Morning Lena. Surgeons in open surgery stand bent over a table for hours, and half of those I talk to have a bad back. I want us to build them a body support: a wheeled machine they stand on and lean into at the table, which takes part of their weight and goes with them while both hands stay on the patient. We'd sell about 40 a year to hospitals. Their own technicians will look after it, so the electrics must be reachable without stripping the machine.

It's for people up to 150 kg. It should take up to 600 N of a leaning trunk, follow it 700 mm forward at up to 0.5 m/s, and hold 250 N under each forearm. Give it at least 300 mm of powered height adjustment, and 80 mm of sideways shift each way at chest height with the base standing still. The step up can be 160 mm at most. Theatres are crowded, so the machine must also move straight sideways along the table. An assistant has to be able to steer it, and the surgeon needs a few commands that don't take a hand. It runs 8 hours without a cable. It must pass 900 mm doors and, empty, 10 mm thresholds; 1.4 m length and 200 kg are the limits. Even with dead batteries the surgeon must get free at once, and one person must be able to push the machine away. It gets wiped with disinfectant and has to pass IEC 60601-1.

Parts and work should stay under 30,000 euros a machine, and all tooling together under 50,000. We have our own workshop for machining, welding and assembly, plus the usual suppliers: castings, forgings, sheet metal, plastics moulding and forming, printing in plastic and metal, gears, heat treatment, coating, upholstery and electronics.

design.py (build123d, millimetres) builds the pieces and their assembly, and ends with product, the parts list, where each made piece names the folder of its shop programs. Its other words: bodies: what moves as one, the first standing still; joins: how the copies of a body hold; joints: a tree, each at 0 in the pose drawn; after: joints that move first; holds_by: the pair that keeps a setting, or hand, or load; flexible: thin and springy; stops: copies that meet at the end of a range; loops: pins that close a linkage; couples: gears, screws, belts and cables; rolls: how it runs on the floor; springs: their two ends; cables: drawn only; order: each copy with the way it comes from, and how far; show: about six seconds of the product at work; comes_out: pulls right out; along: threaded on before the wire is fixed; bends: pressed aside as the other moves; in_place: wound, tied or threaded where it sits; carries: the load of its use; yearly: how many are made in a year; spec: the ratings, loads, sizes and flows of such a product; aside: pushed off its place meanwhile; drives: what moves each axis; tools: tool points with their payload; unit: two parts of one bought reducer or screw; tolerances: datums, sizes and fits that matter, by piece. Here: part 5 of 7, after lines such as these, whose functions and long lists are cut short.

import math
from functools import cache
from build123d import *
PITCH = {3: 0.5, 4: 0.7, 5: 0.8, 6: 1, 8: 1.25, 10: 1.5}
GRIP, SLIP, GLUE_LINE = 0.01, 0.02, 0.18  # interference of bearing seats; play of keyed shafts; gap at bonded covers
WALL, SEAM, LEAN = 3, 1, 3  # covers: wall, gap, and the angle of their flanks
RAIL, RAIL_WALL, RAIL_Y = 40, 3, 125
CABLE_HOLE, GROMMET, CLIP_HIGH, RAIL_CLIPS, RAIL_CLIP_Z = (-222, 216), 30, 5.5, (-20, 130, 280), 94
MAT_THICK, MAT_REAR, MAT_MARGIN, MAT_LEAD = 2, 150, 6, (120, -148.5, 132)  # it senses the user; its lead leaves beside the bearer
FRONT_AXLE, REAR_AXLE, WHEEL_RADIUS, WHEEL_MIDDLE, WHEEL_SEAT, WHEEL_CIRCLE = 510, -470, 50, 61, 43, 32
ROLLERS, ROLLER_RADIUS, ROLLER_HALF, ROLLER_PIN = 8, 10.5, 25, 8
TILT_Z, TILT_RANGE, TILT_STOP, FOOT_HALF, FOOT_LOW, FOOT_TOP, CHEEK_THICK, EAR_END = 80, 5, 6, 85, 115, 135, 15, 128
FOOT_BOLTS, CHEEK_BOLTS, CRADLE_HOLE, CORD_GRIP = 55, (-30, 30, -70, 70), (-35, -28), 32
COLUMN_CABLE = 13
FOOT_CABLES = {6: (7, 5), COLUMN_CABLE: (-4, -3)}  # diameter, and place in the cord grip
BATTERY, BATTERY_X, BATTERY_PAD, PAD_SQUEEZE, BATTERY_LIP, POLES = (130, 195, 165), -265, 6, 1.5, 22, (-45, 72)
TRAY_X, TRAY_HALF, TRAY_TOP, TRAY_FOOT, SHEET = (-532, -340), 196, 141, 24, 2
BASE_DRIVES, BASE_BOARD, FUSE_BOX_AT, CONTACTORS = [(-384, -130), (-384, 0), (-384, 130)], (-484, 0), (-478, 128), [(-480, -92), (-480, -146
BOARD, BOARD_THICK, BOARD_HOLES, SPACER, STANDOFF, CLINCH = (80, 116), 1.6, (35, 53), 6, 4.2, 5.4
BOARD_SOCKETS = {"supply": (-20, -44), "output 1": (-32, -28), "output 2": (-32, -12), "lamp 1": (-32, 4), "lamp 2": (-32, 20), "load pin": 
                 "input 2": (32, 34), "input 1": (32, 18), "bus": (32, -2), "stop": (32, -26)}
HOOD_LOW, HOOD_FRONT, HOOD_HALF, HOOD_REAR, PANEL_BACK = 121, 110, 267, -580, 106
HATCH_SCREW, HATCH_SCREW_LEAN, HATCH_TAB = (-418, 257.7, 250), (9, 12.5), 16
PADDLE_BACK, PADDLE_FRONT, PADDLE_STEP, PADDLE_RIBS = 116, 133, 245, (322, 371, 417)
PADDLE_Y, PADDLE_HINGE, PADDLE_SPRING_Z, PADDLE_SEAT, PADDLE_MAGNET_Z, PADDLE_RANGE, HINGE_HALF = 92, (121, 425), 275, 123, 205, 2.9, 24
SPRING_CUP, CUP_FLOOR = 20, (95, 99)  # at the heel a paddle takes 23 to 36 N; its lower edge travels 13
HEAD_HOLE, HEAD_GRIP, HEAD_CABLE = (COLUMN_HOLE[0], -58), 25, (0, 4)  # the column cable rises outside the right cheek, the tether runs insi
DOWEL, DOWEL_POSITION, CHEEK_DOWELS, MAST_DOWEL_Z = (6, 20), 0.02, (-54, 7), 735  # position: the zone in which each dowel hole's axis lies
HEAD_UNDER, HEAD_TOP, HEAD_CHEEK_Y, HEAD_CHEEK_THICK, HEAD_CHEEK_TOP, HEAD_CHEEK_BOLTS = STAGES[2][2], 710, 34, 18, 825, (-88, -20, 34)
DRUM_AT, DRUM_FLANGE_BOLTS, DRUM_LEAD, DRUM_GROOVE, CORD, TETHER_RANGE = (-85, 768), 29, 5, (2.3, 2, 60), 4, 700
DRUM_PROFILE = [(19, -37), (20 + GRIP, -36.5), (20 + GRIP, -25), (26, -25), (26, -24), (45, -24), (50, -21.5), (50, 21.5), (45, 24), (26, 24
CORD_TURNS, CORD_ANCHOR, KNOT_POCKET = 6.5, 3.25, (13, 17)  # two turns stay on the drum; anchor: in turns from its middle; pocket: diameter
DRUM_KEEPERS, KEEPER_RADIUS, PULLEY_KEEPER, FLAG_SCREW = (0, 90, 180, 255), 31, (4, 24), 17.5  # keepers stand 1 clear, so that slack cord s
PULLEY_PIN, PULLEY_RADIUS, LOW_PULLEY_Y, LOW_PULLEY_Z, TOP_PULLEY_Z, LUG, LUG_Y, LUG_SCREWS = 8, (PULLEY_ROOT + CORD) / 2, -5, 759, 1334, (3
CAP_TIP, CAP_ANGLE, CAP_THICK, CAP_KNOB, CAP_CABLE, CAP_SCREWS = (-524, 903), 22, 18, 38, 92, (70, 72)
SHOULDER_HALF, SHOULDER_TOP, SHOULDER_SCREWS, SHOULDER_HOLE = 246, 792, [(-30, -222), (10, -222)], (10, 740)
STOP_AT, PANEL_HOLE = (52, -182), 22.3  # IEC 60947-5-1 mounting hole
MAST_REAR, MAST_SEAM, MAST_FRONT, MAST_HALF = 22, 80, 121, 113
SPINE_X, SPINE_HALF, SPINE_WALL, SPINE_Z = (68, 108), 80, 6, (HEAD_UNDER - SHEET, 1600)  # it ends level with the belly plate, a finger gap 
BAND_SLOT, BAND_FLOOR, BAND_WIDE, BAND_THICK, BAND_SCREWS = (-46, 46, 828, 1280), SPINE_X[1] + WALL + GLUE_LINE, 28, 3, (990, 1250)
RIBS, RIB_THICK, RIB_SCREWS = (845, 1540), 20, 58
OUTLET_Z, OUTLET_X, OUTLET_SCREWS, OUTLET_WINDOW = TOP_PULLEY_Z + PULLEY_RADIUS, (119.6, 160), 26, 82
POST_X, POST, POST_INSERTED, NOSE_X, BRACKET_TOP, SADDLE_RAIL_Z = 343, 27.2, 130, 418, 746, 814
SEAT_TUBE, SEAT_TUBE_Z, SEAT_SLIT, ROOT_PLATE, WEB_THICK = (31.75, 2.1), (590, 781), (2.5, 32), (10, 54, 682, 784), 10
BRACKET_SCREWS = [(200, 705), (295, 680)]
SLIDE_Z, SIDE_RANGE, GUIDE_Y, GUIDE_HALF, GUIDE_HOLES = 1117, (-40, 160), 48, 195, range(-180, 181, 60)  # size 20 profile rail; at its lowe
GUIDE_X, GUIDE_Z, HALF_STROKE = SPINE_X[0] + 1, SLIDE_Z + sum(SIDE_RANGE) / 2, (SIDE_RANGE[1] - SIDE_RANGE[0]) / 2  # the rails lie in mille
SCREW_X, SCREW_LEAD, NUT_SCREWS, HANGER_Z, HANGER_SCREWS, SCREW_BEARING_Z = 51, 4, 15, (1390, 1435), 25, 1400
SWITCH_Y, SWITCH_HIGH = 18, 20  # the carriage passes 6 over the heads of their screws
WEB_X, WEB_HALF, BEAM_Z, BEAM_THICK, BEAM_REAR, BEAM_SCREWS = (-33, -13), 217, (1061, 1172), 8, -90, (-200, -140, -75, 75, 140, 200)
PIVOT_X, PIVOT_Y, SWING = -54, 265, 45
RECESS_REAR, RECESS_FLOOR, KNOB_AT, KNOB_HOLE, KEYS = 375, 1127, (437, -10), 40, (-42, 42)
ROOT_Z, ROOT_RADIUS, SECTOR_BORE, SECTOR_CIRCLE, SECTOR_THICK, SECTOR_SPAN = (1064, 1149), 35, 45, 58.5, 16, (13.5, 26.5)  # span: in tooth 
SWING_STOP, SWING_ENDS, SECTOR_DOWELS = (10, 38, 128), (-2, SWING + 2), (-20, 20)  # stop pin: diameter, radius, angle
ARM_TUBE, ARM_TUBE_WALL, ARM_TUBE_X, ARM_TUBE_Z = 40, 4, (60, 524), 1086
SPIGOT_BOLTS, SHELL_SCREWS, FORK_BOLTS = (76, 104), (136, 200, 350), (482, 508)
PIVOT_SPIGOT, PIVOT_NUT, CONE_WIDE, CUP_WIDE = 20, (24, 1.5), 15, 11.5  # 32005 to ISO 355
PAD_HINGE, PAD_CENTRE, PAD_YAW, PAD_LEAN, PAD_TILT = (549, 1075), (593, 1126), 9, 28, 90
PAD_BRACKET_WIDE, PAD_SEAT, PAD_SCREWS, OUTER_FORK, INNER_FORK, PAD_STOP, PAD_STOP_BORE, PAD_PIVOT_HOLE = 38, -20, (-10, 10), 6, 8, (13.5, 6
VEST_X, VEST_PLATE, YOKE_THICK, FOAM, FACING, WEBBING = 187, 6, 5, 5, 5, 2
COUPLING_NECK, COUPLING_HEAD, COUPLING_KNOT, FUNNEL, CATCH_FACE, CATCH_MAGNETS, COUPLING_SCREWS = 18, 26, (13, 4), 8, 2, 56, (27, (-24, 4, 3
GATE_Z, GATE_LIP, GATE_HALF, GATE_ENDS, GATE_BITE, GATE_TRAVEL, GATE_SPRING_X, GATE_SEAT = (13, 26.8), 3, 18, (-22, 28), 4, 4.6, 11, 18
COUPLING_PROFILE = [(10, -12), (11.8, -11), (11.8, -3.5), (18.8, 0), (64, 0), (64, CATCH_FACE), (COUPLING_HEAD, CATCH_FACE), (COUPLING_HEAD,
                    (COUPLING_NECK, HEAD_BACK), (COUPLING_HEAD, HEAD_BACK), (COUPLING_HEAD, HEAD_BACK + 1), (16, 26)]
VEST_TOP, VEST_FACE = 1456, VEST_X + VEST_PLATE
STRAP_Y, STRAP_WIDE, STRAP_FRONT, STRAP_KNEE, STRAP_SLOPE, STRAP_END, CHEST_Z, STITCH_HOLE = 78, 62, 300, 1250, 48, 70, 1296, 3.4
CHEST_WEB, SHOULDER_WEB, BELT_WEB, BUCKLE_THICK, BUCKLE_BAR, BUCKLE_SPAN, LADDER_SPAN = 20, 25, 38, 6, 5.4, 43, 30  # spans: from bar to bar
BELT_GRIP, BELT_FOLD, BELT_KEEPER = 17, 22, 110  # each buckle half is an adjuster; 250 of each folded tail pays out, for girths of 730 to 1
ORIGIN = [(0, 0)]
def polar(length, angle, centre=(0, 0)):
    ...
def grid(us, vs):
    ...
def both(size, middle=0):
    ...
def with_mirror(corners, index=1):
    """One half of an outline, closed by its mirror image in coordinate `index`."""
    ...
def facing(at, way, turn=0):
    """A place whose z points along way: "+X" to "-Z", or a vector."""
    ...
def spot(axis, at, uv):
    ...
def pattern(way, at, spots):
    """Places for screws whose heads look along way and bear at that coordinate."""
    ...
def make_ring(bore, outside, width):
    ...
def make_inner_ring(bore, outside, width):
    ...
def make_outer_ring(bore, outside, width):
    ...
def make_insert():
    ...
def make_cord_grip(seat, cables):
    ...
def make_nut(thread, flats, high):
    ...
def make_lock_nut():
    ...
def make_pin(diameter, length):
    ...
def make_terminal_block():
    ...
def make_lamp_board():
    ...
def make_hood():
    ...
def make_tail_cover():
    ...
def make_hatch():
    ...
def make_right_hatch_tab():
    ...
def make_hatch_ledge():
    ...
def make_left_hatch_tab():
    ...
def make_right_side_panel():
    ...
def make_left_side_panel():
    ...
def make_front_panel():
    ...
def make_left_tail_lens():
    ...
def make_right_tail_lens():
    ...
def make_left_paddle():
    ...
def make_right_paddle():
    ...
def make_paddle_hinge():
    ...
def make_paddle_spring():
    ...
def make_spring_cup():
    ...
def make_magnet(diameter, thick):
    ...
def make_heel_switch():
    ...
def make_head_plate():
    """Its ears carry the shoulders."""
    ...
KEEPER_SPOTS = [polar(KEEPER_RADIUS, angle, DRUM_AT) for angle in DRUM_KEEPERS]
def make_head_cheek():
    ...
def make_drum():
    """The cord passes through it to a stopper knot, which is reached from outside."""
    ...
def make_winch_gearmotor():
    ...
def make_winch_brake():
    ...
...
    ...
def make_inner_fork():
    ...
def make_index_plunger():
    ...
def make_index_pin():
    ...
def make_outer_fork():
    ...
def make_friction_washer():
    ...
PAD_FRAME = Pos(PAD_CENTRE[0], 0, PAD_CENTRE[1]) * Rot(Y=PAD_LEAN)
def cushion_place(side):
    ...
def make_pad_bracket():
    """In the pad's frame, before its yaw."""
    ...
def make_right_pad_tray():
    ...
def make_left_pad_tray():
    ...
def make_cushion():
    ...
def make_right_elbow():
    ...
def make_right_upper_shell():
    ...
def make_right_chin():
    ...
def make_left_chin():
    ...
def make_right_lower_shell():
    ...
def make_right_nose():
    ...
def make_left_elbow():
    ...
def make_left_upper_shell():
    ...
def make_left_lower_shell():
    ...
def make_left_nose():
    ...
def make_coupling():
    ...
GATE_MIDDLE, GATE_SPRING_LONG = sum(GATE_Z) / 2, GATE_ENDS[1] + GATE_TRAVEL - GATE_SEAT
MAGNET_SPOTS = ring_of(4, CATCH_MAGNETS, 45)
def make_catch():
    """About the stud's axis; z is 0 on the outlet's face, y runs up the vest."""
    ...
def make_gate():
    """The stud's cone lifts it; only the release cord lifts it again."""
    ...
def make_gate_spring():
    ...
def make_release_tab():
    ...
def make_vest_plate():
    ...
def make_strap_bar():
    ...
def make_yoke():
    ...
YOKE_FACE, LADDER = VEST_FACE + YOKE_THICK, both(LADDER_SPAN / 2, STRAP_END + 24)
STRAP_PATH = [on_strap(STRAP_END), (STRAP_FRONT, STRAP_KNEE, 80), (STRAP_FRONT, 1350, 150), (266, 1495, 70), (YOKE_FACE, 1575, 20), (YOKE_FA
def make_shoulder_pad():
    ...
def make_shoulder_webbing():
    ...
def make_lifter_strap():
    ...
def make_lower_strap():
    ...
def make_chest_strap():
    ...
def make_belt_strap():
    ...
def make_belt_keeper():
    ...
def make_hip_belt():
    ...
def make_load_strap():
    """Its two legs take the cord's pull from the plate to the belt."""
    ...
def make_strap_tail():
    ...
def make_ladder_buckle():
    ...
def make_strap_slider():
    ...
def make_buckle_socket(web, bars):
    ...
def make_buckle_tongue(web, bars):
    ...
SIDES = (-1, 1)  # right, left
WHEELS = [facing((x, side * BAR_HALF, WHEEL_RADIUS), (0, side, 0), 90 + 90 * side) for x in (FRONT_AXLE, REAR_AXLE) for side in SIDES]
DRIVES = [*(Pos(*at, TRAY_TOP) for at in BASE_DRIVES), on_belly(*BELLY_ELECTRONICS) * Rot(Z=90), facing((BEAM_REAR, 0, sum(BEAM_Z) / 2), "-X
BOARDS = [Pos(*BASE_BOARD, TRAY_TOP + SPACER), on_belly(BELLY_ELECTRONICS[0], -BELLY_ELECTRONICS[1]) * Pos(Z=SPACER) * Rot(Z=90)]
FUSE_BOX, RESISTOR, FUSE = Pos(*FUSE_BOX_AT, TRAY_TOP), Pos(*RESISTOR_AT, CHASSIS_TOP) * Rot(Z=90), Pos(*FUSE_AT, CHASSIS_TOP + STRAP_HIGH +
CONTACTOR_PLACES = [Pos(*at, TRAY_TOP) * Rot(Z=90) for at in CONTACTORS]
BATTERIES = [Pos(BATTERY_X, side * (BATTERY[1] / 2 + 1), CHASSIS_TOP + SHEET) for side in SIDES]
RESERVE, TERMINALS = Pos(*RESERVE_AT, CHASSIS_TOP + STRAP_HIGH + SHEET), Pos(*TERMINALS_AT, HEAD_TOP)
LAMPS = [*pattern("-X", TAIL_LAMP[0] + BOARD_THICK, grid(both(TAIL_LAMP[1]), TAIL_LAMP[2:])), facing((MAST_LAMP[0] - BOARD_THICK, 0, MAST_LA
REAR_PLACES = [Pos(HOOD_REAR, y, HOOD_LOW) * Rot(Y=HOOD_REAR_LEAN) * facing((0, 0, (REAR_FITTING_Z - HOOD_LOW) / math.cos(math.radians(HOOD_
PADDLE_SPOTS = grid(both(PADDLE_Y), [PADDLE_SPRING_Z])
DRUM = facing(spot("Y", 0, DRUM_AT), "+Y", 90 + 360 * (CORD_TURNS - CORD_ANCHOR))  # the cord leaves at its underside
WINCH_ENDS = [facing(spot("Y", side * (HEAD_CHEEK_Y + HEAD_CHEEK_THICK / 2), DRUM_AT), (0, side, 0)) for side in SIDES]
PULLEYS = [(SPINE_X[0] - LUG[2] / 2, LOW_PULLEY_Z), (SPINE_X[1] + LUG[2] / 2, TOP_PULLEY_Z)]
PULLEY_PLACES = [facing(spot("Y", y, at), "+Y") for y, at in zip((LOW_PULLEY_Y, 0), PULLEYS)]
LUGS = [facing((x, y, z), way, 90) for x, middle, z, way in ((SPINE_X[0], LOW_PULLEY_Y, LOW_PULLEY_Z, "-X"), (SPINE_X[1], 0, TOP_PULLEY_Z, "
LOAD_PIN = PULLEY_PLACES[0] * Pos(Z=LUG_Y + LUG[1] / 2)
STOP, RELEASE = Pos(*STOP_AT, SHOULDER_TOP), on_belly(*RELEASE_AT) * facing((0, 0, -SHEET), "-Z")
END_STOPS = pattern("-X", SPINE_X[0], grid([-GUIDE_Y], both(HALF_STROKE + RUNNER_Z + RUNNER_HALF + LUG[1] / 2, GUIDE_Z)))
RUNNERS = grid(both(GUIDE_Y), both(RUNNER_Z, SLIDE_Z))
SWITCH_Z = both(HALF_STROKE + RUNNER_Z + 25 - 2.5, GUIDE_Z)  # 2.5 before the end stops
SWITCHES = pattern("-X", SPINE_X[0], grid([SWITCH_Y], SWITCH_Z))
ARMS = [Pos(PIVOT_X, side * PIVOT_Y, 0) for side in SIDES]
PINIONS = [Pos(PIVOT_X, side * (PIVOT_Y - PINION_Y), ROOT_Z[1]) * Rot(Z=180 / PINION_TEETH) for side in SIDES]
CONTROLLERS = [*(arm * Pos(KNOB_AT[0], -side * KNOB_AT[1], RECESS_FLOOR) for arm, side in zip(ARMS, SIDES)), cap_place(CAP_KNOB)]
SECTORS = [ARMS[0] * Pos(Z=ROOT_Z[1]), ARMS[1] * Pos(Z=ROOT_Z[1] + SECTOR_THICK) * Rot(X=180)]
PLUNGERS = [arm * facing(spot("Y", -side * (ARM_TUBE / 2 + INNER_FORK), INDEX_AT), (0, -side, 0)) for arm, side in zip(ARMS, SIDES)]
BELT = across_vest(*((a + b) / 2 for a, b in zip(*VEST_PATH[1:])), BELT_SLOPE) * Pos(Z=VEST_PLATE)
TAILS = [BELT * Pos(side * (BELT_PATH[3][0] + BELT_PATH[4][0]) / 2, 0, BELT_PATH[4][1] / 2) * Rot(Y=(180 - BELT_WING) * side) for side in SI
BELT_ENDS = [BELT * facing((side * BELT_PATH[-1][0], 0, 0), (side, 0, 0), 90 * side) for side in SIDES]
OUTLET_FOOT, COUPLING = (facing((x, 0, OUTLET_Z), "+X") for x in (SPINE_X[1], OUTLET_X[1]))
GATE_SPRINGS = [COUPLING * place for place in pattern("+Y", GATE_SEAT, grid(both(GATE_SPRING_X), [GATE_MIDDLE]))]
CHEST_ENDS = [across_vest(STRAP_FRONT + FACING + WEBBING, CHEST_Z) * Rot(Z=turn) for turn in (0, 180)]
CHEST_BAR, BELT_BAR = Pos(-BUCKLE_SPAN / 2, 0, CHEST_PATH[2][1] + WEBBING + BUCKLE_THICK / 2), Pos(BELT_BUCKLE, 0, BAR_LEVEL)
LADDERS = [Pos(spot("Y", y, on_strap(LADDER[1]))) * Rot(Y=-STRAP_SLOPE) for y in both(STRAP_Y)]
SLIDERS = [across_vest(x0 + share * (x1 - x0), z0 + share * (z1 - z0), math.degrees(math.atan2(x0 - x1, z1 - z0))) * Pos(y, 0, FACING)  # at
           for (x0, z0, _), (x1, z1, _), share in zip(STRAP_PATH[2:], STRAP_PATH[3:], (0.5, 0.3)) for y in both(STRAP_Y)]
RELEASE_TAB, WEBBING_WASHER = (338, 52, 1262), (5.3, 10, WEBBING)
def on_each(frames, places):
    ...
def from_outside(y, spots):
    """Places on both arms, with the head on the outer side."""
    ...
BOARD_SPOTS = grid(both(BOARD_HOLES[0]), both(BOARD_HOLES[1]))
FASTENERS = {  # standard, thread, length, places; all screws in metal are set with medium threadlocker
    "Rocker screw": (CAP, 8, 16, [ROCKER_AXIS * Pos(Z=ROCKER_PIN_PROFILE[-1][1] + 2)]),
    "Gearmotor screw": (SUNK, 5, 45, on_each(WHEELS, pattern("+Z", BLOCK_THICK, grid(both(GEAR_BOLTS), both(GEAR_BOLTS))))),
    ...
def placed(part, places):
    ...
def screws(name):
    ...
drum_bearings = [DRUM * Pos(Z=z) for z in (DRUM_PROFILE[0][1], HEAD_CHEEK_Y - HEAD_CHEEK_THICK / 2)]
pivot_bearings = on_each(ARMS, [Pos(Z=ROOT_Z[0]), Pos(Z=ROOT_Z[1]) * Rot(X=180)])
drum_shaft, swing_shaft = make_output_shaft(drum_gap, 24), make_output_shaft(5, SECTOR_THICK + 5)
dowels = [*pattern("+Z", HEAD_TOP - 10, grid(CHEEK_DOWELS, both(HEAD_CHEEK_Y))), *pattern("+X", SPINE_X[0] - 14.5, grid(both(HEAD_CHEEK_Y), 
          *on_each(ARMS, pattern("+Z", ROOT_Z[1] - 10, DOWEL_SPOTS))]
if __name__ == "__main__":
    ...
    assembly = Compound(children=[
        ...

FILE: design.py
        *placed(make_ring(3, STANDOFF, SHEET + SPACER), on_each(BOARDS, pattern("+Z", -SHEET - SPACER, BOARD_SPOTS))),  # Standoff
        *placed(make_lamp_board(), LAMPS),  # Lamp board
        Pos() * make_hood(),  # Hood-1
        Pos() * make_tail_cover(),  # Tail cover-1
        Pos() * make_hatch(),  # Hatch-1
        Pos() * make_hatch_ledge(),  # Hatch ledge-1
        Pos() * make_right_hatch_tab(),  # Right hatch tab-1
        Pos() * make_left_hatch_tab(),  # Left hatch tab-1
        *placed(make_insert(), on_each(FASTENERS["Hatch screw"][3], [Pos(Z=6 - HATCH_TAB)])),  # Hatch insert
        Pos() * make_right_side_panel(),  # Right side panel-1
        Pos() * make_left_side_panel(),  # Left side panel-1
        Pos() * make_front_panel(),  # Front panel-1
        Pos() * make_right_tail_lens(),  # Right tail lens-1
        Pos() * make_left_tail_lens(),  # Left tail lens-1
        Pos() * make_right_paddle(),  # Right paddle-1
        Pos() * make_left_paddle(),  # Left paddle-1
        *placed(make_paddle_hinge(), [Pos(spot("Y", y, PADDLE_HINGE)) for y in both(PADDLE_Y)]),  # Paddle hinge
        *placed(make_pin(4, 70), [facing(spot("Y", y - 35, PADDLE_HINGE), "+Y") for y in both(PADDLE_Y)]),  # Hinge pin
        *placed(make_spring_cup(), pattern("+X", 0, PADDLE_SPOTS)),  # Spring cup
        *placed(make_paddle_spring(), pattern("+X", CUP_FLOOR[1], PADDLE_SPOTS)),  # Paddle spring
        *placed(make_insert(), pattern("-X", PADDLE_SEAT, PADDLE_SPOTS)),  # Paddle insert
        *placed(make_magnet(10, 3), pattern("-X", PADDLE_FRONT - 8.5, grid(both(PADDLE_Y), [PADDLE_MAGNET_Z]))),  # Magnet
        *placed(make_heel_switch(), pattern("-X", PANEL_BACK, grid(both(PADDLE_Y), [PADDLE_MAGNET_Z]))),  # Heel switch
        Pos() * make_head_plate(),  # Head plate-1
        Pos(*HEAD_HOLE, HEAD_TOP) * make_cord_grip(HEAD_GRIP, [(COLUMN_CABLE, HEAD_CABLE)]),  # Head cord grip-1
        TERMINALS * make_terminal_block(),  # Terminal block-1
        *placed(make_pin(*DOWEL), dowels),  # Dowel
        *placed(make_head_cheek(), [Pos(Y=y) for y in both(HEAD_CHEEK_Y)]),  # Head cheek
        DRUM * make_drum(),  # Drum-1
        *placed(make_pin(DOWEL[0], 80), pattern("+Y", -40, KEEPER_SPOTS)),  # Drum keeper
        *placed(make_outer_ring(20, 42, 12), drum_bearings),  # Drum outer ring
        *placed(make_inner_ring(20, 42, 12), drum_bearings),  # Drum inner ring
        WINCH_ENDS[0] * make_winch_brake(),  # Winch brake-1
        DRUM * Pos(Z=-HEAD_CHEEK_Y - HEAD_CHEEK_THICK / 2) * drum_shaft,  # Brake shaft-1

        WINCH_ENDS[1] * make_winch_gearmotor(),  # Winch gearmotor-1
        DRUM * Pos(Z=HEAD_CHEEK_Y + HEAD_CHEEK_THICK / 2) * Rot(X=180) * drum_shaft,  # Winch motor shaft-1
        *placed(make_pulley(), PULLEY_PLACES),  # Pulley
        *placed(make_outer_ring(8, 22, 7), on_each(PULLEY_PLACES, [Pos(Z=-3.5)])),  # Pulley outer ring
        *placed(make_inner_ring(8, 22, 7), on_each(PULLEY_PLACES, [Pos(Z=-3.5)])),  # Pulley inner ring
        *placed(make_ring(8.2, 12, 3), on_each(PULLEY_PLACES, [Pos(Z=-6.5), Pos(Z=3.5)])),  # Pulley spacer
        *placed(make_pulley_lug(), LUGS),  # Pulley lug
        *placed(make_pin(PULLEY_KEEPER[0], 36), [place * Pos(0, way * PULLEY_KEEPER[1], -18) for place, way in zip(PULLEY_PLACES, (1, -1))]),  # Pulley keeper
        LOAD_PIN * make_load_pin(),  # Load pin-1
        PULLEY_PLACES[1] * Pos(Z=-18) * make_pin(PULLEY_PIN, 36),  # Pulley pin-1
        Pos() * make_control_tube(),  # Control tube-1
        Pos() * make_belly_plate(),  # Belly plate-1
        Pos() * make_control_shell(),  # Control shell-1
        Pos() * make_control_cap(),  # Control cap-1
        Pos() * make_cap_bracket(),  # Cap bracket-1
        *placed(make_insert(), on_each(CAP_SCREW_PLACES, [Pos(Z=-GLUE_LINE)])),  # Cap insert
        Pos() * make_right_shoulder(),  # Right shoulder-1
        Pos() * make_left_shoulder(),  # Left shoulder-1
        *placed(make_insert(), pattern("-Z", HEAD_TOP, with_mirror(SHOULDER_SCREWS))),  # Shoulder insert
        STOP * make_stop_body(),  # Stop button-1
        STOP * make_stop_head(),  # Stop head-1
        *placed(make_nut(22, 28, 4), on_each([*REAR_PLACES, RELEASE * Pos(Z=WALL - SHEET), STOP], [Pos(Z=-WALL - 4)])),  # Panel nut
        *placed(make_button(), BUTTON_PLACES),  # Button
        *placed(make_nut(16, 19, 3), on_each(BUTTON_PLACES, [Pos(Z=-WALL - 3.6)])),  # Button nut
        *placed(make_hand_controller(), CONTROLLERS),  # Hand controller
        *placed(make_controller_cap(), CONTROLLERS),  # Controller cap
        *placed(make_nut(KNOB_HOLE, 46, 4), on_each(CONTROLLERS, [Pos(Z=-WALL - 4)])),  # Controller nut
        *placed(make_key(), on_each(CONTROLLERS[:2], [Pos(X=x) for x in KEYS])),  # Key
        Pos() * make_spine(),  # Spine-1
        *placed(make_spine_block(), [Pos(Y=y) for y in both(HEAD_CHEEK_Y)]),  # Spine block
        *placed(make_mast_rib(), [Pos(Z=z) for z in RIBS]),  # Mast rib
        Pos() * make_mast_front(),  # Mast front-1
        Pos() * make_mast_rear(),  # Mast rear-1
        *placed(make_slot_brush(), [Pos(MAST_REAR + WALL, y, GUIDE_Z) for y in both(GUIDE_Y)]),  # Slot brush
        Pos() * make_mast_lens(),  # Mast lens-1
        Pos(X=BAND_FLOOR) * make_mast_band(),  # Mast band-1
        facing((OUTLET_X[0], 0, OUTLET_Z), "+X") * make_outlet(),  # Outlet-1
        OUTLET_FOOT * make_outlet_block(),  # Outlet block-1
        OUTLET_FOOT * make_fairlead(),  # Fairlead-1
        Pos(X=SPINE_X[1]) * make_root_plate(),  # Root plate-1
        Pos() * make_saddle_web(),  # Saddle web-1
        Pos(X=POST_X) * make_seat_tube(),  # Seat tube-1
        Pos() * make_right_bracket_shell(),  # Right bracket shell-1
        Pos() * make_left_bracket_shell(),  # Left bracket shell-1
        *placed(make_insert(), pattern("+Y", -WEB_THICK / 2, BRACKET_SCREWS)),  # Bracket insert
        Pos(POST_X, 0, SEAT_TUBE_Z[1]) * make_seat_collar(),  # Seat collar-1
        Pos(X=POST_X) * make_seat_post(),  # Seat post-1
        Pos(POST_X, 0, SADDLE_RAIL_Z) * make_rail_clamp(),  # Rail clamp-1
        Pos(POST_X, 0, SADDLE_RAIL_Z) * make_saddle_rails(),  # Saddle rails-1
        Pos(POST_X, 0, SADDLE_RAIL_Z) * make_saddle(),  # Saddle-1
        *placed(make_guide_rail(), [Pos(GUIDE_X, y, GUIDE_Z) for y in both(GUIDE_Y)]),  # Guide rail
        *placed(make_runner(), [Pos(GUIDE_X, y, z) for y, z in RUNNERS]),  # Runner
        Pos() * make_carriage(),  # Carriage-1
        Pos(X=SCREW_X) * make_lead_screw(),  # Lead screw-1
        Pos(SCREW_X, 0, SLIDE_Z) * make_lead_nut(),  # Lead nut-1
        Pos(X=SCREW_X) * make_screw_hanger(),  # Screw hanger-1
        Pos(SCREW_X, 0, SCREW_BEARING_Z) * make_outer_ring(10, 30, 9),  # Screw outer ring-1
        Pos(SCREW_X, 0, SCREW_BEARING_Z) * make_inner_ring(10, 30, 9),  # Screw inner ring-1
        Pos(SCREW_X, 0, SCREW_BEARING_Z + 9) * make_lock_nut(),  # Bearing nut-1
        Pos(SCREW_X, 0, SCREW_BEARING_Z + 9) * make_bearing_sleeve(),  # Bearing sleeve-1
        Pos(SCREW_X, 0, HANGER_Z[1]) * make_side_gearmotor(),  # Side gearmotor-1
        Pos(SCREW_X, 0, HANGER_Z[1]) * make_flat_shaft(),  # Side motor shaft-1
        *placed(make_limit_switch(), SWITCHES),  # Limit switch
        *placed(make_end_stop(), END_STOPS),  # End stop
        Pos() * make_beam_web(),  # Beam web-1
        *placed(make_beam_plate(), [Pos(Z=BEAM_Z[1]), Pos(Z=BEAM_Z[0]) * Rot(X=180)]),  # Beam plate
        Pos() * make_housing_top(),  # Housing top-1
        Pos() * make_housing_bottom(),  # Housing bottom-1
        *placed(make_beam_cover(), [Pos(Z=sum(BEAM_Z) / 2) * Rot(X=turn) for turn in (0, 180)]),  # Beam cover
        *placed(make_pivot_guard(), [arm * Pos(Z=sum(BEAM_Z) / 2) * Rot(X=turn) for arm, turn in zip(ARMS, (0, 180))]),  # Pivot guard
        Pos(X=PIVOT_X) * make_swing_gearmotor(-1),  # Right swing gearmotor-1
        PINIONS[0] * Pos(Z=-5) * swing_shaft,  # Right swing shaft-1
        Pos(X=PIVOT_X) * make_swing_gearmotor(1),  # Left swing gearmotor-1
        PINIONS[1] * Pos(Z=-5) * swing_shaft,  # Left swing shaft-1
        *placed(make_pinion(), PINIONS),  # Pinion
        *placed(make_pivot_pin(), on_each(ARMS, [Pos(Z=BEAM_Z[0])])),  # Pivot pin
        *placed(make_nut(PIVOT_NUT[0], 36, 12), on_each(ARMS, [Pos(Z=ROOT_Z[1])])),  # Pivot nut
        *placed(make_pivot_cone(), pivot_bearings),  # Pivot inner ring
        *placed(make_pivot_cup(), pivot_bearings),  # Pivot outer ring
        *placed(make_arm_root(), ARMS),  # Arm root
        *placed(make_sector(), SECTORS),  # Sector
        *placed(make_pin(SWING_STOP[0], 30), [arm * Pos(*polar(SWING_STOP[1], -side * SWING_STOP[2]), ROOT_Z[1] + 0.5) for arm, side in zip(ARMS, SIDES)]),  # Swing stop pin
        *placed(make_arm_tube(), ARMS),  # Arm tube
        *placed(make_tube_plug(), ARMS),  # Tube plug
        *placed(make_outer_fork(), [arm * Pos(Y=side * (ARM_TUBE + OUTER_FORK) / 2) for arm, side in zip(ARMS, SIDES)]),  # Outer fork
        *placed(make_inner_fork(), [arm * Pos(Y=-side * (ARM_TUBE + INNER_FORK) / 2) for arm, side in zip(ARMS, SIDES)]),  # Inner fork
        ARMS[0] * make_right_elbow(),  # Right elbow-1
        ARMS[1] * make_left_elbow(),  # Left elbow-1
        ARMS[0] * make_right_upper_shell(),  # Right upper shell-1
        ARMS[1] * make_left_upper_shell(),  # Left upper shell-1
        ARMS[0] * make_right_lower_shell(),  # Right lower shell-1
        ARMS[1] * make_left_lower_shell(),  # Left lower shell-1
        ARMS[0] * make_right_chin(),  # Right chin-1
        ARMS[1] * make_left_chin(),  # Left chin-1
        ARMS[0] * make_right_nose(),  # Right nose-1
        ARMS[1] * make_left_nose(),  # Left nose-1
        *placed(make_insert(), on_each(ARMS, pattern("-Z", TUBE_TOP, grid(SHELL_SCREWS, [0])))),  # Shell insert
        *placed(make_friction_washer(), from_outside(PAD_BRACKET_WIDE / 2, [PAD_HINGE]) + from_outside(-ARM_TUBE / 2, [PAD_HINGE])),  # Friction washer
        *placed(make_pad_bracket(), on_each(ARMS, [PAD_FRAME])),  # Pad bracket
        *placed(make_pin(PAD_STOP[1], 40), from_outside(ARM_TUBE / 2 + OUTER_FORK - 40.5, [polar(PAD_STOP[0], 180, PAD_HINGE)])),  # Pad stop pin
        *placed(make_index_plunger(), PLUNGERS),  # Index plunger
        *placed(make_index_pin(), PLUNGERS),  # Index pin
        ARMS[0] * PAD_FRAME * make_right_pad_tray(),  # Right pad tray-1
        ARMS[1] * PAD_FRAME * make_left_pad_tray(),  # Left pad tray-1
        *placed(make_ring(5.3, 10, 1), on_each(FASTENERS["Pad screw"][3], [Pos(Z=-1)])),  # Pad washer
        *placed(make_cushion(), [arm * cushion_place(side) for arm, side in zip(ARMS, SIDES)]),  # Cushion
        COUPLING * make_coupling(),  # Coupling-1
        COUPLING * make_catch(),  # Catch-1
        *placed(make_magnet(6, 3), on_each([COUPLING], pattern("+Z", CATCH_FACE + 0.1, MAGNET_SPOTS))),  # Catch magnet
        COUPLING * make_gate(),  # Gate-1
        *placed(make_gate_spring(), GATE_SPRINGS),  # Gate spring
        Pos(RELEASE_TAB) * make_release_tab(),  # Release tab-1
        Pos() * make_vest_plate(),  # Vest plate-1
        Pos(X=VEST_FACE) * make_yoke(),  # Yoke-1
        *placed(make_shoulder_pad(), [Pos(Y=y) for y in both(STRAP_Y)]),  # Shoulder pad
        *placed(make_shoulder_webbing(), [Pos(Y=y) for y in both(STRAP_Y)]),  # Shoulder webbing
        *placed(make_lifter_strap(), [Pos(Y=y) for y in both(STRAP_Y)]),  # Lifter strap
        *placed(make_lower_strap(), [Pos(Y=y) for y in both(STRAP_Y)]),  # Lower strap
        BELT * make_hip_belt(),  # Hip belt-1
        *placed(make_belt_strap(), BELT_ENDS),  # Belt strap
        *placed(make_belt_keeper(), on_each(BELT_ENDS, [Pos(X=BELT_KEEPER) * Rot(Z=90)])),  # Belt keeper
        *placed(make_chest_strap(), CHEST_ENDS),  # Chest strap
        Pos() * make_load_strap(),  # Load strap-1
        Pos(X=VEST_X - WEBBING) * make_strap_bar(),  # Strap bar-1
        *placed(make_strap_tail(), TAILS),  # Strap tail
        CHEST_ENDS[0] * CHEST_BAR * make_buckle_socket(CHEST_WEB, [0]),  # Chest buckle-1
        CHEST_ENDS[1] * CHEST_BAR * make_buckle_tongue(CHEST_WEB, [0]),  # Chest tongue-1
        *placed(make_ladder_buckle(), LADDERS),  # Strap buckle
        *placed(make_strap_slider(), SLIDERS),  # Strap slider
        BELT_ENDS[0] * BELT_BAR * make_buckle_socket(BELT_WEB, [-BELT_GRIP, 0]),  # Belt buckle-1
        BELT_ENDS[1] * BELT_BAR * make_buckle_tongue(BELT_WEB, [-BELT_GRIP, 0]),  # Belt tongue-1
        *placed(make_ring(*WEBBING_WASHER), on_each(FASTENERS["Webbing screw"][3], [Pos(Z=-VEST_PLATE - WEBBING)])),  # Webbing washer
        *screws("Rocker screw"),  # Rocker screw
        *screws("Gearmotor screw"),  # Gearmotor screw
        *screws("Block bolt"),  # Block bolt
        *screws("Wheel screw"),  # Wheel screw
        *screws("Bulkhead bolt"),  # Bulkhead bolt
        *screws("Anchor bolt"),  # Anchor bolt
        *screws("Clevis bolt"),  # Clevis bolt
        *screws("Cradle bolt"),  # Cradle bolt
        *screws("Set screw"),  # Set screw
        *screws("Foot bolt"),  # Foot bolt
        *screws("Deck screw"),  # Deck screw
        *screws("Skirt screw"),  # Skirt screw
        *screws("Hood screw"),  # Hood screw
        *screws("Panel screw"),  # Panel screw
        *screws("Hatch screw"),  # Hatch screw
        *screws("Tray screw"),  # Tray screw
        *screws("Strap screw"),  # Strap screw
        *screws("Unit screw"),  # Unit screw
        *screws("Resistor screw"),  # Resistor screw
        *screws("Fuse screw"),  # Fuse screw
        *screws("Board screw"),  # Board screw
        *screws("Lamp screw"),  # Lamp screw
        *screws("Hinge screw"),  # Hinge screw
        *screws("Paddle stop screw"),  # Paddle stop screw
        *screws("Head bolt"),  # Head bolt
        *screws("Head cheek bolt"),  # Head cheek bolt
        *screws("Winch screw"),  # Winch screw
        *screws("Terminal screw"),  # Terminal screw
        *screws("Tube bolt"),  # Tube bolt
        *screws("Belly screw"),  # Belly screw
        *screws("Belly tube screw"),  # Belly tube screw
        *screws("Head drive screw"),  # Head drive screw
        *screws("Head board screw"),  # Head board screw
        *screws("Shoulder screw"),  # Shoulder screw
        *screws("Cap screw"),  # Cap screw
        *screws("Cap bracket screw"),  # Cap bracket screw
        *screws("Root bolt"),  # Root bolt
        *screws("Spine bolt"),  # Spine bolt
        *screws("Lug screw"),  # Lug screw
        *screws("Flag screw"),  # Flag screw
        *screws("Guide screw"),  # Guide screw
        *screws("Hanger screw"),  # Hanger screw
        *screws("Side motor screw"),  # Side motor screw
        *screws("Switch screw"),  # Switch screw
        *screws("End stop screw"),  # End stop screw
        *screws("Band screw"),  # Band screw
        *screws("Mast screw"),  # Mast screw
        *screws("Outlet bolt"),  # Outlet bolt
        *screws("Outlet screw"),  # Outlet screw
        *screws("Bracket screw"),  # Bracket screw
        *screws("Rail clamp screw"),  # Rail clamp screw
        *screws("Carriage screw"),  # Carriage screw
        *screws("Leg bolt"),  # Leg bolt
        *screws("Swing motor screw"),  # Swing motor screw
        *screws("Guard screw"),  # Guard screw
        *screws("Beam screw"),  # Beam screw
        *screws("Beam drive screw"),  # Beam drive screw
        *screws("Beam cover screw"),  # Beam cover screw
        *screws("Housing screw"),  # Housing screw
        *screws("Sector screw"),  # Sector screw
        *screws("Spigot bolt"),  # Spigot bolt
        *screws("Shell screw"),  # Shell screw
        *screws("Fork screw"),  # Fork screw
        *screws("Pad bolt"),  # Pad bolt
        *screws("Pad screw"),  # Pad screw
        *screws("Coupling screw"),  # Coupling screw
        *screws("Webbing screw"),  # Webbing screw
    ])


# ---------------------------------------------------------------- product
SILVER, GREY, DARK, CHARCOAL, BLACK = "#b4b4b1 paint", "#7c7b77 paint", "#585856 paint", "#3c3d40 paint", "#1c1c1e paint"
ALU, STEEL, STAINLESS, SHAFT_STEEL = "aluminium 6061-T6", "mild steel S235", "stainless steel 303", "steel C45"
RIGHT_LEFT = ("Right", "Left")


def made(material, finish, *names, **words):
    return {name: {"folder": name.lower().replace(" ", "_"), "material": material, "finish": finish, **words} for name in names}


def unit(bought, *parts):
    """A bought unit; each of its parts is name, material, finish, grams and threads."""
    return {name: {"bought": bought, "material": material, "finish": finish, "grams": grams, **({"threads": threads} if threads else {})}
            for name, material, finish, grams, *threads in parts}


def standard(bought, *names):
    return {name: {"bought": bought} for name in names}


def threads(d, axis, start, end, spots=ORIGIN, male=False, pitch=None):
    return [{"male": male, "d": d, "pitch": pitch or PITCH[d], "from": spot(axis, start, s), "to": spot(axis, end, s)} for s in spots]


def sides(*names):
    return [f"{side} {name}" for name in names for side in RIGHT_LEFT]


def nth(k, *names):
    return [f"{name}-{k}" for name in names]


def one(*names):
    return nth(1, *names)


def batch(k, size, *names):
    """The k-th lot of so many copies of each piece."""
    return [f"{name}-{n + 1}" for name in names for n in range((k - 1) * size, k * size)]


def pair(*names):
    return batch(1, 2, *names)


def every(*names):
    return [copy for name in names for copy in batch(1, len(FASTENERS[name][3]), name)]


def joined(how, copies, *others):
    return [[copy, other, how] for copy in copies for other in others]


def matched(how, copies, others):
    """Joins each copy to its own one of the others; these may take several each."""
    return [[copy, others[k * len(others) // len(copies)], how] for k, copy in enumerate(copies)]


def way_of(place):
    return [round(v, 6) for v in Plane(place).z_dir]


def put(copies, way=None, travel=0, *onward):
    """One step. way: "+X" to "-Z", a vector, or a place along whose z the copies leave; onward: further moves."""
    copies = [copies] if isinstance(copies, str) else copies
    if way is None:
        return {"put": copies}
    way = way_of(way if isinstance(way, Location) else facing((0, 0, 0), way))
    return {"put": copies, "path": [[v * travel for v in way], *onward]} if onward else {"put": copies, "from": way, "travel": travel}


def by_way(name, places, travel, numbers=None):
    """One step for each direction in which copies go in."""
    lots = {}
    for k in numbers or range(1, len(places) + 1):
        lots.setdefault(tuple(way_of(places[k - 1])), []).append(f"{name}-{k}")
    return [put(copies, way, travel) for way, copies in lots.items()]


def drive_in(name, k=1, size=None, sunk=12):
    length, places = FASTENERS[name][2:]
    size = size or len(places)
    return by_way(name, places, length + sunk, range((k - 1) * size + 1, k * size + 1))


def group(name, *steps):
    return {"group": name, "steps": list(steps)}


def bearing(name, k):
    return nth(k, f"{name} outer ring", f"{name} inner ring")


def dowelled(datums, z, spots):
    """A piece whose dowel holes are finished in one set-up, to close positions."""
    return {"general": "ISO 2768-mK", "datums": datums,
            "features": [{"at": [round(v, 2) for v in (*at, z)], "size": "H7", "position": DOWEL_POSITION} for at in spots]}


def cable(d, *route, finish="black rubber"):
    """route: points, each on the body that was last named."""
    points = []
    for item in route:
        if isinstance(item, str):
            body = item
        else:
            points.append((body, Vector(item)))
    ways = [(b[1] - a[1]).normalized() for a, b in zip(points, points[1:])]
    return {"d": d, "finish": finish, "through": [[body, [round(v, 2) for v in at], [round(v, 3) for v in (into + out).normalized()]]
                                                  for (body, at), into, out in zip(points, ways[:1] + ways, ways + ways[-1:])]}


WHEEL_NAMES = ["front right wheel", "front left wheel", "rear right wheel", "rear left wheel"]
WHEEL_HUBS = [("Right-hand", 1), ("Left-hand", 1), ("Left-hand", 2), ("Right-hand", 2)]
WHEEL_TYRES = [batch(n, ROLLERS, f"{hand} roller") for hand, n in WHEEL_HUBS]
ARM_NAMES = [(k, side, name, name.lower()) for k, side, name in zip((1, 2), SIDES, RIGHT_LEFT)]
VEST = [*one("Catch", "Vest plate", "Yoke", "Hip belt", "Load strap", "Strap bar", "Chest buckle", "Chest tongue", "Belt buckle", "Belt tongue", "Release tab"), *every("Coupling screw", "Webbing screw"),
        *batch(1, 4, "Catch magnet", "Strap slider"),
        *pair("Shoulder pad", "Shoulder webbing", "Lifter strap", "Lower strap", "Chest strap", "Belt strap", "Belt keeper", "Strap tail", "Strap buckle", "Webbing washer")]
TETHER_RATIO = math.radians(max(d for d, _ in DRUM_PROFILE) / 2 - DRUM_GROOVE[1] + CORD / 2)


def wheel_unit(k):
    return [*nth(k, "Wheel block", "Wheel gearmotor", "Wheel outer ring", "Wheel spacer"), *batch(k, 2, "Block bolt"), *batch(k, 4, "Gearmotor screw")]


def wheel_steps(k):
    place, (hand, n) = WHEELS[k - 1], WHEEL_HUBS[k - 1]
    inward = place * Rot(X=180)
    return [group(f"wheel drive {k}", put(nth(k, "Wheel block")), put(bearing("Wheel", k), inward, 45), put(nth(k, "Wheel axle"), place, 50), {"put": nth(k, "Circlip"), "in_place": "opened"},
                  put(nth(k, "Wheel spacer"), inward, 45), put(nth(k, "Wheel gearmotor", "Wheel motor shaft"), inward, 40), *drive_in("Gearmotor screw", k, 4)),
            put(f"@wheel drive {k}", place, 260), *drive_in("Block bolt", k, 2),
            put([f"{hand} wheel-{n}", *WHEEL_TYRES[k - 1]], place, 60), *drive_in("Wheel screw", k, 4)]


def paddle_steps(k, side, name):
    return [group(f"paddle {k}", put(f"{name} paddle-1"), put(nth(k, "Paddle insert", "Magnet"), "-X", 20), put(nth(k, "Paddle hinge"), "-X", 20),
                  put(nth(k, "Hinge pin"), (0, -side, 0), 130), put(nth(k, "Paddle spring"), "-X", 20)),
            put(nth(k, "Spring cup"), "+X", 30), put(f"@paddle {k}", "+X", 30), *drive_in("Hinge screw", k, 2), *drive_in("Paddle stop screw", k, 1), put(nth(k, "Heel switch"), "-X", 20)]


def lamp_steps(k, lens):
    return group(f"lamp {k}", put(lens), put(nth(k, "Lamp board"), LAMPS[k - 1] * Rot(X=180), 40), *drive_in("Lamp screw", k, 2))


def controller_steps(k):
    return [put(nth(k, "Hand controller", "Controller cap"), CONTROLLERS[k - 1], 60), put(nth(k, "Controller nut"), CONTROLLERS[k - 1] * Rot(X=180), 40)]


def arm_steps(k, side, name):
    out, inward = (0, side, 0), (0, -side, 0)
    return [group(f"pad hinge {k}", put(nth(k, "Pad bracket")), put(nth(k, "Pad stop pin"), out, 60), put(nth(k + 2, "Friction washer"), inward, 20), put(nth(k, "Inner fork"), inward, 20),
                  put(nth(k, "Friction washer"), out, 20), put(nth(k, "Outer fork"), out, 20), *drive_in("Pad bolt", k, 1), put(nth(k, "Index plunger", "Index pin"), inward, 20)),
            group(f"upper shell {k}", put(f"{name} upper shell-1"), put(batch(k, 3, "Shell insert")[1:], "-Z", 30), put(batch(k, 2, "Key"), "+Z", 60), *controller_steps(k),
                  put(f"{name} nose-1", "+X", 40)),
            group(f"lower shell {k}", put(f"{name} lower shell-1"), put(f"{name} chin-1", "+X", 40)),
            group(f"elbow {k}", put(f"{name} elbow-1"), put(batch(k, 3, "Shell insert")[0], "-Z", 60)),
            group(f"sector {k}", put(nth(k, "Sector")), put(nth(k, "Swing stop pin"), "+Z", 30)),
            group(f"arm {k}", put(nth(k, "Arm root")), put(bearing("Pivot", 2 * k - 1), "-Z", 30), put(bearing("Pivot", 2 * k), "+Z", 30), put(nth(k, "Pivot pin"), "-Z", 130),
                  put(nth(k, "Pivot nut"), "+Z", 40), put(batch(k + 3, 2, "Dowel"), "+Z", 30), put(f"@sector {k}", "+Z", 40), *drive_in("Sector screw", k, 3),
                  put(nth(k, "Arm tube"), "+X", 80), *drive_in("Spigot bolt", k, 2), put(nth(k, "Tube plug"), "+X", 70), put(f"@pad hinge {k}", "+X", 80), *drive_in("Fork screw", k, 2),
                  put(f"@upper shell {k}", "+Z", 130), put(f"@elbow {k}", "+Z", 130), put(f"@lower shell {k}", "-Z", 100), *drive_in("Shell screw", k, 3),
                  put(f"{name} pad tray-1", PAD_FRAME, 40), put(batch(k, 2, "Pad washer"), PAD_FRAME, 30), *drive_in("Pad screw", k, 2), put(nth(k, "Cushion"), PAD_FRAME, 40)),
            put(f"@arm {k}", "+Z", 140)]


def threaded(name, buckles, straps):
    return group(name, put(buckles), *({"put": [strap], "in_place": "threaded"} for strap in straps))


def cover_steps(name, cover, brackets, inward, way, travel):
    return [group(name, put(cover), put(brackets, inward, 60)), put(f"@{name}", way, travel)]


def point_on(place, x, y, z):
    return tuple((place * Pos(x, y, z)).position)


def lead(place, x, y, z, rise=22):
    """A terminal on a unit, and a point straight out from it."""
    return [point_on(place, x, y, z + out) for out in (0, rise)]


def plug(k, row, column, rise=22):
    return lead(DRIVES[k - 1], 28 * row, 34 * column, 32, rise)


def socket(k, name):
    return lead(BOARDS[k - 1], *BOARD_SOCKETS[name], BOARD_THICK)


def pole(k, side):
    return lead(BATTERIES[k - 1], POLES[0], side * POLES[1], BATTERY[2] + 10, 18)


def stud(k, side):
    return lead(CONTACTOR_PLACES[k - 1], 0, side * 12, 58, 18)


def terminal(row, y, rise=22):
    return lead(FUSE_BOX, 28 * row, y, 44, rise)

def head_terminal(k, rise=22):
    return lead(TERMINALS, 0, 17 * k, 24, rise)


def in_foot(d):
    """The way of a cable through the cord grip in the column's foot."""
    return [(CRADLE_HOLE[0] + FOOT_CABLES[d][0], CRADLE_HOLE[1] + FOOT_CABLES[d][1], z) for z in (98, FOOT_LOW - 3, FOOT_TOP, 160)]


def on_drum(turns, radius):
    return point_on(DRUM, *polar(radius, 360 * turns), turns * DRUM_LEAD)


def back(points):
    return points[::-1]


def on_side(side, *points):
    """Points given for the left side."""
    return [(x, side * y, z) for x, y, z in points]


def coil(centre, radius, low, top, turns):
    return [(*polar(radius, 180 + 90 * k, centre), low + (top - low) * k / (4 * turns)) for k in range(4 * turns + 1)]


def arch(start, top, end):
    """A half circle from over start to top, and straight down to end."""
    middle, half = [(a + b) / 2 for a, b in zip(start, top)], [(a - b) / 2 for a, b in zip(start, top)]
    return [*((*(m + h * u for m, h in zip(middle, half)), top[2] + math.hypot(*half) * v) for u, v in (polar(1, angle) for angle in range(0, 181, 30))), end]


RED, GRIP_EYE = "#b0201c plastic", [a + b for a, b in zip(HEAD_HOLE, HEAD_CABLE)]
CORD_RADIUS, LOOP_Y = math.degrees(TETHER_RATIO), -SPINE_HALF - CLIP_HIGH
# Rails:    24 V, two 12 V 33 Ah batteries in series, through the 100 A fuse and two 125 A contactors in series to the fuse box; 16 mm2.
#           The motors' ratings sum to 61 A, their peaks to 103 A; the wheels stand while the user is carried.
# Fuse box: switched, 30 A to each of drives 1 to 3 (2 x 4 mm2) and 50 A to the column cable (47 A peak). Unswitched, 10 A from the charging socket
#           (the charger is a separate unit), and 3 A through the main switch to both controller boards, each of which makes 5 V, 1 A from up to 42 V.
# Terminal block: it parts the column cable: 30 A to drive 4, 20 A to drive 5, the unswitched pair, CAN and the stop circuit to board 2, and the release pair.
# Drive 1:  right wheels (5 A, peak 11), their brakes and encoders, and the brake resistor. Drive 3: left wheels likewise.
# Drive 2:  tilt actuator (4 A) and lifting column (8 A), with encoders, limit switches and the column's brake.
# Drive 4:  winch (20 A, peak 28) with its brake and encoders; side support (3 A) with brake, encoder and both limit switches.
# Drive 5:  both side arms (3 A, peak 8) with brakes and encoders; it passes 24 V and CAN on to their hand controllers and keys.
# Board 1:  heel switches, deck mat, tail lamps, the contactors' coils and, on its third input, the charging socket's inhibit contact.
# Board 2:  load pin, two buttons, rear hand controller, mast lamp and stop button. Both boards stay alive when the contactors are open.
# Deck mat: when both its channels find nobody, the winch pulls 100 N at most and its brake stays open on a taut cord, as 215 N can lift the empty machine's
#           wheels; when only one does, the winch holds its load and warns. If he steps off after a stop, board 2's fourth output opens that brake through drive 4's release input, from the unswitched pair.
# Coupling: before it carries the user, the winch proves the latch with 100 N on the load pin; the magnets alone let go at a third of that.
# Stop:     its two contacts feed the two coils, by way of board 2's outputs, the column cable and board 1: the drives go dead and all brakes close.
# Release:  while it is held, the button under the control arm's grip puts the reserve battery (2 A, kept charged by the fuse box) on the four wheel brakes,
#           through a pair in the column cable and in the feeds of drives 1 and 3: one person can push the machine with flat batteries, a blown fuse or the
#           stop pressed, and it brakes when he lets go. The user frees himself at the vest.
# The coiled column cable has 2 x 6 mm2 and five pairs; a rolling loop beside the spine feeds the carriage.
CABLES = [
    # 4 mm UHMWPE braid, 12 kN; at each end a stopper knot, which keeps half of that, lies in a pocket
    cable(CORD, "drum", *(on_drum(CORD_ANCHOR, radius) for radius in (KNOT_POCKET[1] - CORD_RADIUS - 4, 10, CORD_RADIUS - 4, CORD_RADIUS)),
          "head", *(on_drum(CORD_ANCHOR - k / 12, CORD_RADIUS + 0.5) for k in range(1, round(12 * CORD_TURNS) + 1)), (-20, -11, LOW_PULLEY_Z - PULLEY_RADIUS + 1), (35, LOW_PULLEY_Y, LOW_PULLEY_Z - PULLEY_RADIUS),
          *(spot("Y", y, polar(PULLEY_RADIUS + 0.3, angle, at)) for y, at, angles in zip((LOW_PULLEY_Y, 0), PULLEYS, (range(-90, 1, 30), range(180, 89, -30))) for angle in angles),
          (OUTLET_X[1] - 22, 0, OUTLET_Z), "stud", *(point_on(COUPLING, 0, 0, z) for z in (COUPLING_PROFILE[0][1], COUPLING_KNOT[1])), finish="#202024 fabric"),
    cable(2, "gate", point_on(COUPLING, 0, GATE_SEAT + 4, GATE_MIDDLE), "vest", *(point_on(COUPLING, 0, y, GATE_MIDDLE) for y in (34, 48)), (180, 18, 1445), (186, 48, 1485),
          *(spot("Y", 56, polar(32, angle, (YOKE_FACE + FOAM + STRAP_PATH[-2][2], 1507))) for angle in (180, 135, 90, 45)), (272, 56, 1494), (287, 56, 1445), (308, 56, 1356), (334, 53, 1308), RELEASE_TAB, finish="#c8141c fabric"),
    cable(7.5, "base", *pole(1, 1), (-310, 0, 338), *back(pole(2, -1))),
    cable(7.5, "base", *pole(1, -1), (-295, -130, 350), (-270, -50, 362), *back(lead(FUSE, 0, -15, 28, 18)), finish=RED),
    cable(7.5, "base", *lead(FUSE, 0, 15, 28, 18), (-300, 5, 370), (-370, -45, 330), (-450, -85, 245), *back(stud(1, -1)), finish=RED),
    cable(7.5, "base", *stud(1, 1), (-492, -119, 232), *back(stud(2, 1)), finish=RED),
    cable(7.5, "base", *stud(2, -1), (-462, -110, 262), (-452, 30, 258), *back(terminal(1, -40)), finish=RED),
    cable(7.5, "base", *terminal(1, 40), (-400, 166, 290), (-345, 170, 336), *back(pole(2, 1))),
    cable(5, "base", *terminal(-1, 40), (-490, 120, 244), (-476, -50, 244), *back(stud(1, -1)), finish=RED),
    *(cable(9, "base", *terminal(1, y), *way, *back(plug(k, -1, -1))) for k, y, way in ((1, -28, [(-436, 50, 246), (-420, -125, 238)]), (2, -16, [(-432, 70, 234), (-415, -5, 224)]), (3, -4, [(-430, 110, 226)]))),
    *(cable(4, "base", *plug(k, -1, 1), (-404, y, 212), *back(plug(k + 1, -1, 0))) for k, y in ((1, -48), (2, 82))),
    cable(4, "base", *plug(3, -1, 1), (-430, 160, 220), *back(terminal(1, 26))),
    cable(4, "base", MAT_LEAD, (100, *MAT_LEAD[1:]), (76, -148, 146), (52, -150, 205), (-60, -158, 290), (-200, -146, 322), (-335, -133, 318), (-425, -70, 268), (-468, 30, 226), *back(socket(1, "controller"))),
    cable(4, "base", *lead(RESERVE, 0, 0, 58), (-312, 104, 392), (-385, 120, 345), (-455, 142, 275), *back(terminal(-1, 33))),
    cable(3, "base", *lead(REAR_PLACES[0], 0, 0, -26, -10), (-516, -20, 222), (-510, 60, 228), *back(terminal(-1, -24))),
    cable(6, "base", *lead(REAR_PLACES[1], 0, 0, -26, -10), (-515, 56, 204), *back(terminal(-1, -40))),
    *(cable(4, "base", *socket(1, name), (x, 78, 222), *back(terminal(-1, y))) for name, x, y in (("supply", -496, -10), ("stop", -468, 26), ("controller", -478, 14), ("load pin", -488, 2))),
    cable(4, "base", *socket(1, "bus"), (-438, 5, 210), *back(plug(2, -1, 0))),
    *(cable(3, "base", *socket(1, f"output {k}"), (-510, y + 14, 212), *back(lead(CONTACTOR_PLACES[k - 1], 14, 14, 48, 14))) for k, (_, y) in enumerate(CONTACTORS, 1)),
    cable(5, "base", *plug(1, -1, 0), (-385, -175, 222), (-335, -218, 215), (-230, -216, 205), (-170, -190, 175), (-160, -185, 145)),
    *(cable(7, "base", *plug(drive, 1, column * side), *on_side(side, (-345, 205, 205 - 12 * column), (-290, 214, 190 - 12 * column), (CABLE_HOLE[0] + 4 - 8 * column, CABLE_HOLE[1], 145),
                                                                (CABLE_HOLE[0] + 4 - 8 * column, CABLE_HOLE[1], 108), *under), body, *on_side(side, *((axle - math.copysign(x, axle), 68, 50) for x in (65, 36))))
      for drive, side in ((1, -1), (3, 1)) for column, axle, body, under in (
          (0, FRONT_AXLE, "base", [(-170, 172, 88), *((x, RAIL_Y + RAIL / 2 + CLIP_HIGH, RAIL_CLIP_Z) for x in (-90, *RAIL_CLIPS, 330)), (385, 145, 66)]), (1, REAR_AXLE, "rocker", [(-275, 190, 80), (-350, 110, 54)]))),
    cable(6, "base", *plug(2, 1, 1), (-346, 55, 290), (-300, 62, 328), (-225, 45, 326), "tilt actuator", (-178, 32, 294), (-170, 60, 270)),
    cable(6, "base", *plug(2, 1, 0), (-346, -55, 290), (-300, -75, 322), (-215, -66, 320), (-178, -45, 270), (-170, -42, 100), (-140, -52, 40), (-70, -42, 36),
          "cradle", (-32, -26, 68), *in_foot(6), (-28, -8, 185)),
    cable(COLUMN_CABLE, "base", *terminal(1, 12, 40), (-420, 60, 285), (-360, -70, 312), (-300, -104, 330), (-215, -96, 328), (-176, -72, 270), (-170, -70, 110), (-145, -72, 50), (-85, -56, 40),
          "cradle", (-45, -36, 66), *in_foot(COLUMN_CABLE), *coil((8, -29), 20, 215, 455, 5), "head", (16, -47, 620), (HEAD_HOLE[0], -51, 660), (*GRIP_EYE, HEAD_TOP - 12),
          *arch(GRIP_EYE, *back(head_terminal(-1, 12)))),
    cable(9, "head", *head_terminal(1, 30), (-42, -76, 802), (-85, -62, 826), (-150, -10, 822), *back(plug(4, -1, -1, 30))),
    cable(6, "head", *head_terminal(0, 14), (-42, -99, 784), (-85, -82, 816), (-160, -55, 820), *back(socket(2, "supply")), finish=RED),
    cable(4, "head", *lead(RELEASE, 0, 0, -26, -4), *(point_on(on_belly(along, y), 0, 0, z) for along, y, z in ((360, 66, 30), (345, 92, 16), (300, 96, 10), (250, 60, 28), (215, 0, 40))),
          (-160, -70, 812), (-85, -98, 802), (-42, -102, 778), *back(head_terminal(0, 14))),
    cable(3, "head", *socket(2, "lamp 2"), (-205, -10, 822), *back(plug(4, -1, 1))),
    *(cable(3, "base", *socket(1, f"input {k}"), *on_side(side, (-420, 75, 260), (-335, 125, 318), (-200, 138, 322), (-60, 150, 295), (60, 140, 215), (100, 122, 205), (102.5, 108, 205)))
      for k, side, _, _ in ARM_NAMES),
    *(cable(3, "base", *socket(1, f"lamp {k}"), (-495, side * 120, 248), *back(lead(LAMPS[k - 1], 0, 0, 0, -16))) for k, side, _, _ in ARM_NAMES),
    cable(5, "head", *plug(4, -1, 0), (-195, 0, 806), *back(socket(2, "bus"))),
    cable(8, "head", *plug(4, 1, -1), (-125, 88, 816), (-30, 82, 810), (12, 81, 803), (33, 81, 803)),
    *(cable(3, "head", *socket(2, f"output {k}"), (-150, -66 - 6 * k, 812), (-85, -84 - 4 * k, 812), (-44, -95 - 3 * k, 784), *back(head_terminal(0, 14))) for k in (1, 2)),
    cable(5, "head", *plug(4, 1, -1, 14), (-148, 40, 806), (-148, -20, 800), (-135, -75, 815), (-92, -104, 812), (-85, -104, 787)),
    cable(3, "head", *socket(2, "load pin"), (-150, -20, 806), (-85, 10, 812), (-20, 18, 804), (30, 21, 790), (50, 17, 778), point_on(LOAD_PIN, -3, -5.5, 3)),
    cable(5, "head", *socket(2, "stop"), (-140, -122, 745), (-85, -130, 738), (-30, -130, 740), (-2, -127, 740), *(spot("Y", y, SHOULDER_HOLE) for y in (-139, -154)), (26, -178, 716), (*STOP_AT, 720), (*STOP_AT, 740)),
    *(cable(3, "head", *socket(2, f"input {k}"), *back(lead(place, 0, 0, -26, -14))) for k, place in enumerate(BUTTON_PLACES, 1)),
    cable(4, "head", *socket(2, "controller"), *(point_on(on_belly(along, -40), 0, 0, 10) for along in (270, 350)), (-426, -20, 894),
          *back(lead(cap_place(CAP_CABLE), -3, 0, -CAP_THICK, -12)), *(point_on(CONTROLLERS[2], x, 0, -10) for x in (36, 19))),
    cable(3, "head", *socket(2, "lamp 1"), (-130, -95, 826), (0, -98, 818), (58, -99, 815), (68, -99, 838), (76, -99, 900), (76, -99, 1500), (76, -95, 1600), (72, -50, 1665), *back(lead(LAMPS[2], 0, 0, 0, -18))),
    cable(6, "head", *plug(4, 1, 0), (-130, 100, 822), (0, 98, 818), (62, 95, 812), (80, 95, 835), (80, 95, 900), (78, 95, 1430), (58, 80, 1482), (SCREW_X, 40, 1488), (SCREW_X, 14, 1488)),
    cable(3, "head", *plug(4, 1, 1), (-135, 50, 826), (-60, 12, 820), (20, 12, 814), (50, SWITCH_Y, 832), *((56, SWITCH_Y, z) for z in (870, SWITCH_Z[0] - 10))),
    cable(3, "head", *plug(4, 1, 1), (-130, 112, 824), (0, 111, 817), (52, 103, 818), (69, 98, 838), (69, 98, 1330), (62, 88, 1374), (57, 60, 1382), (56, 30, 1381), (56, SWITCH_Y, SWITCH_Z[1] + 10)),
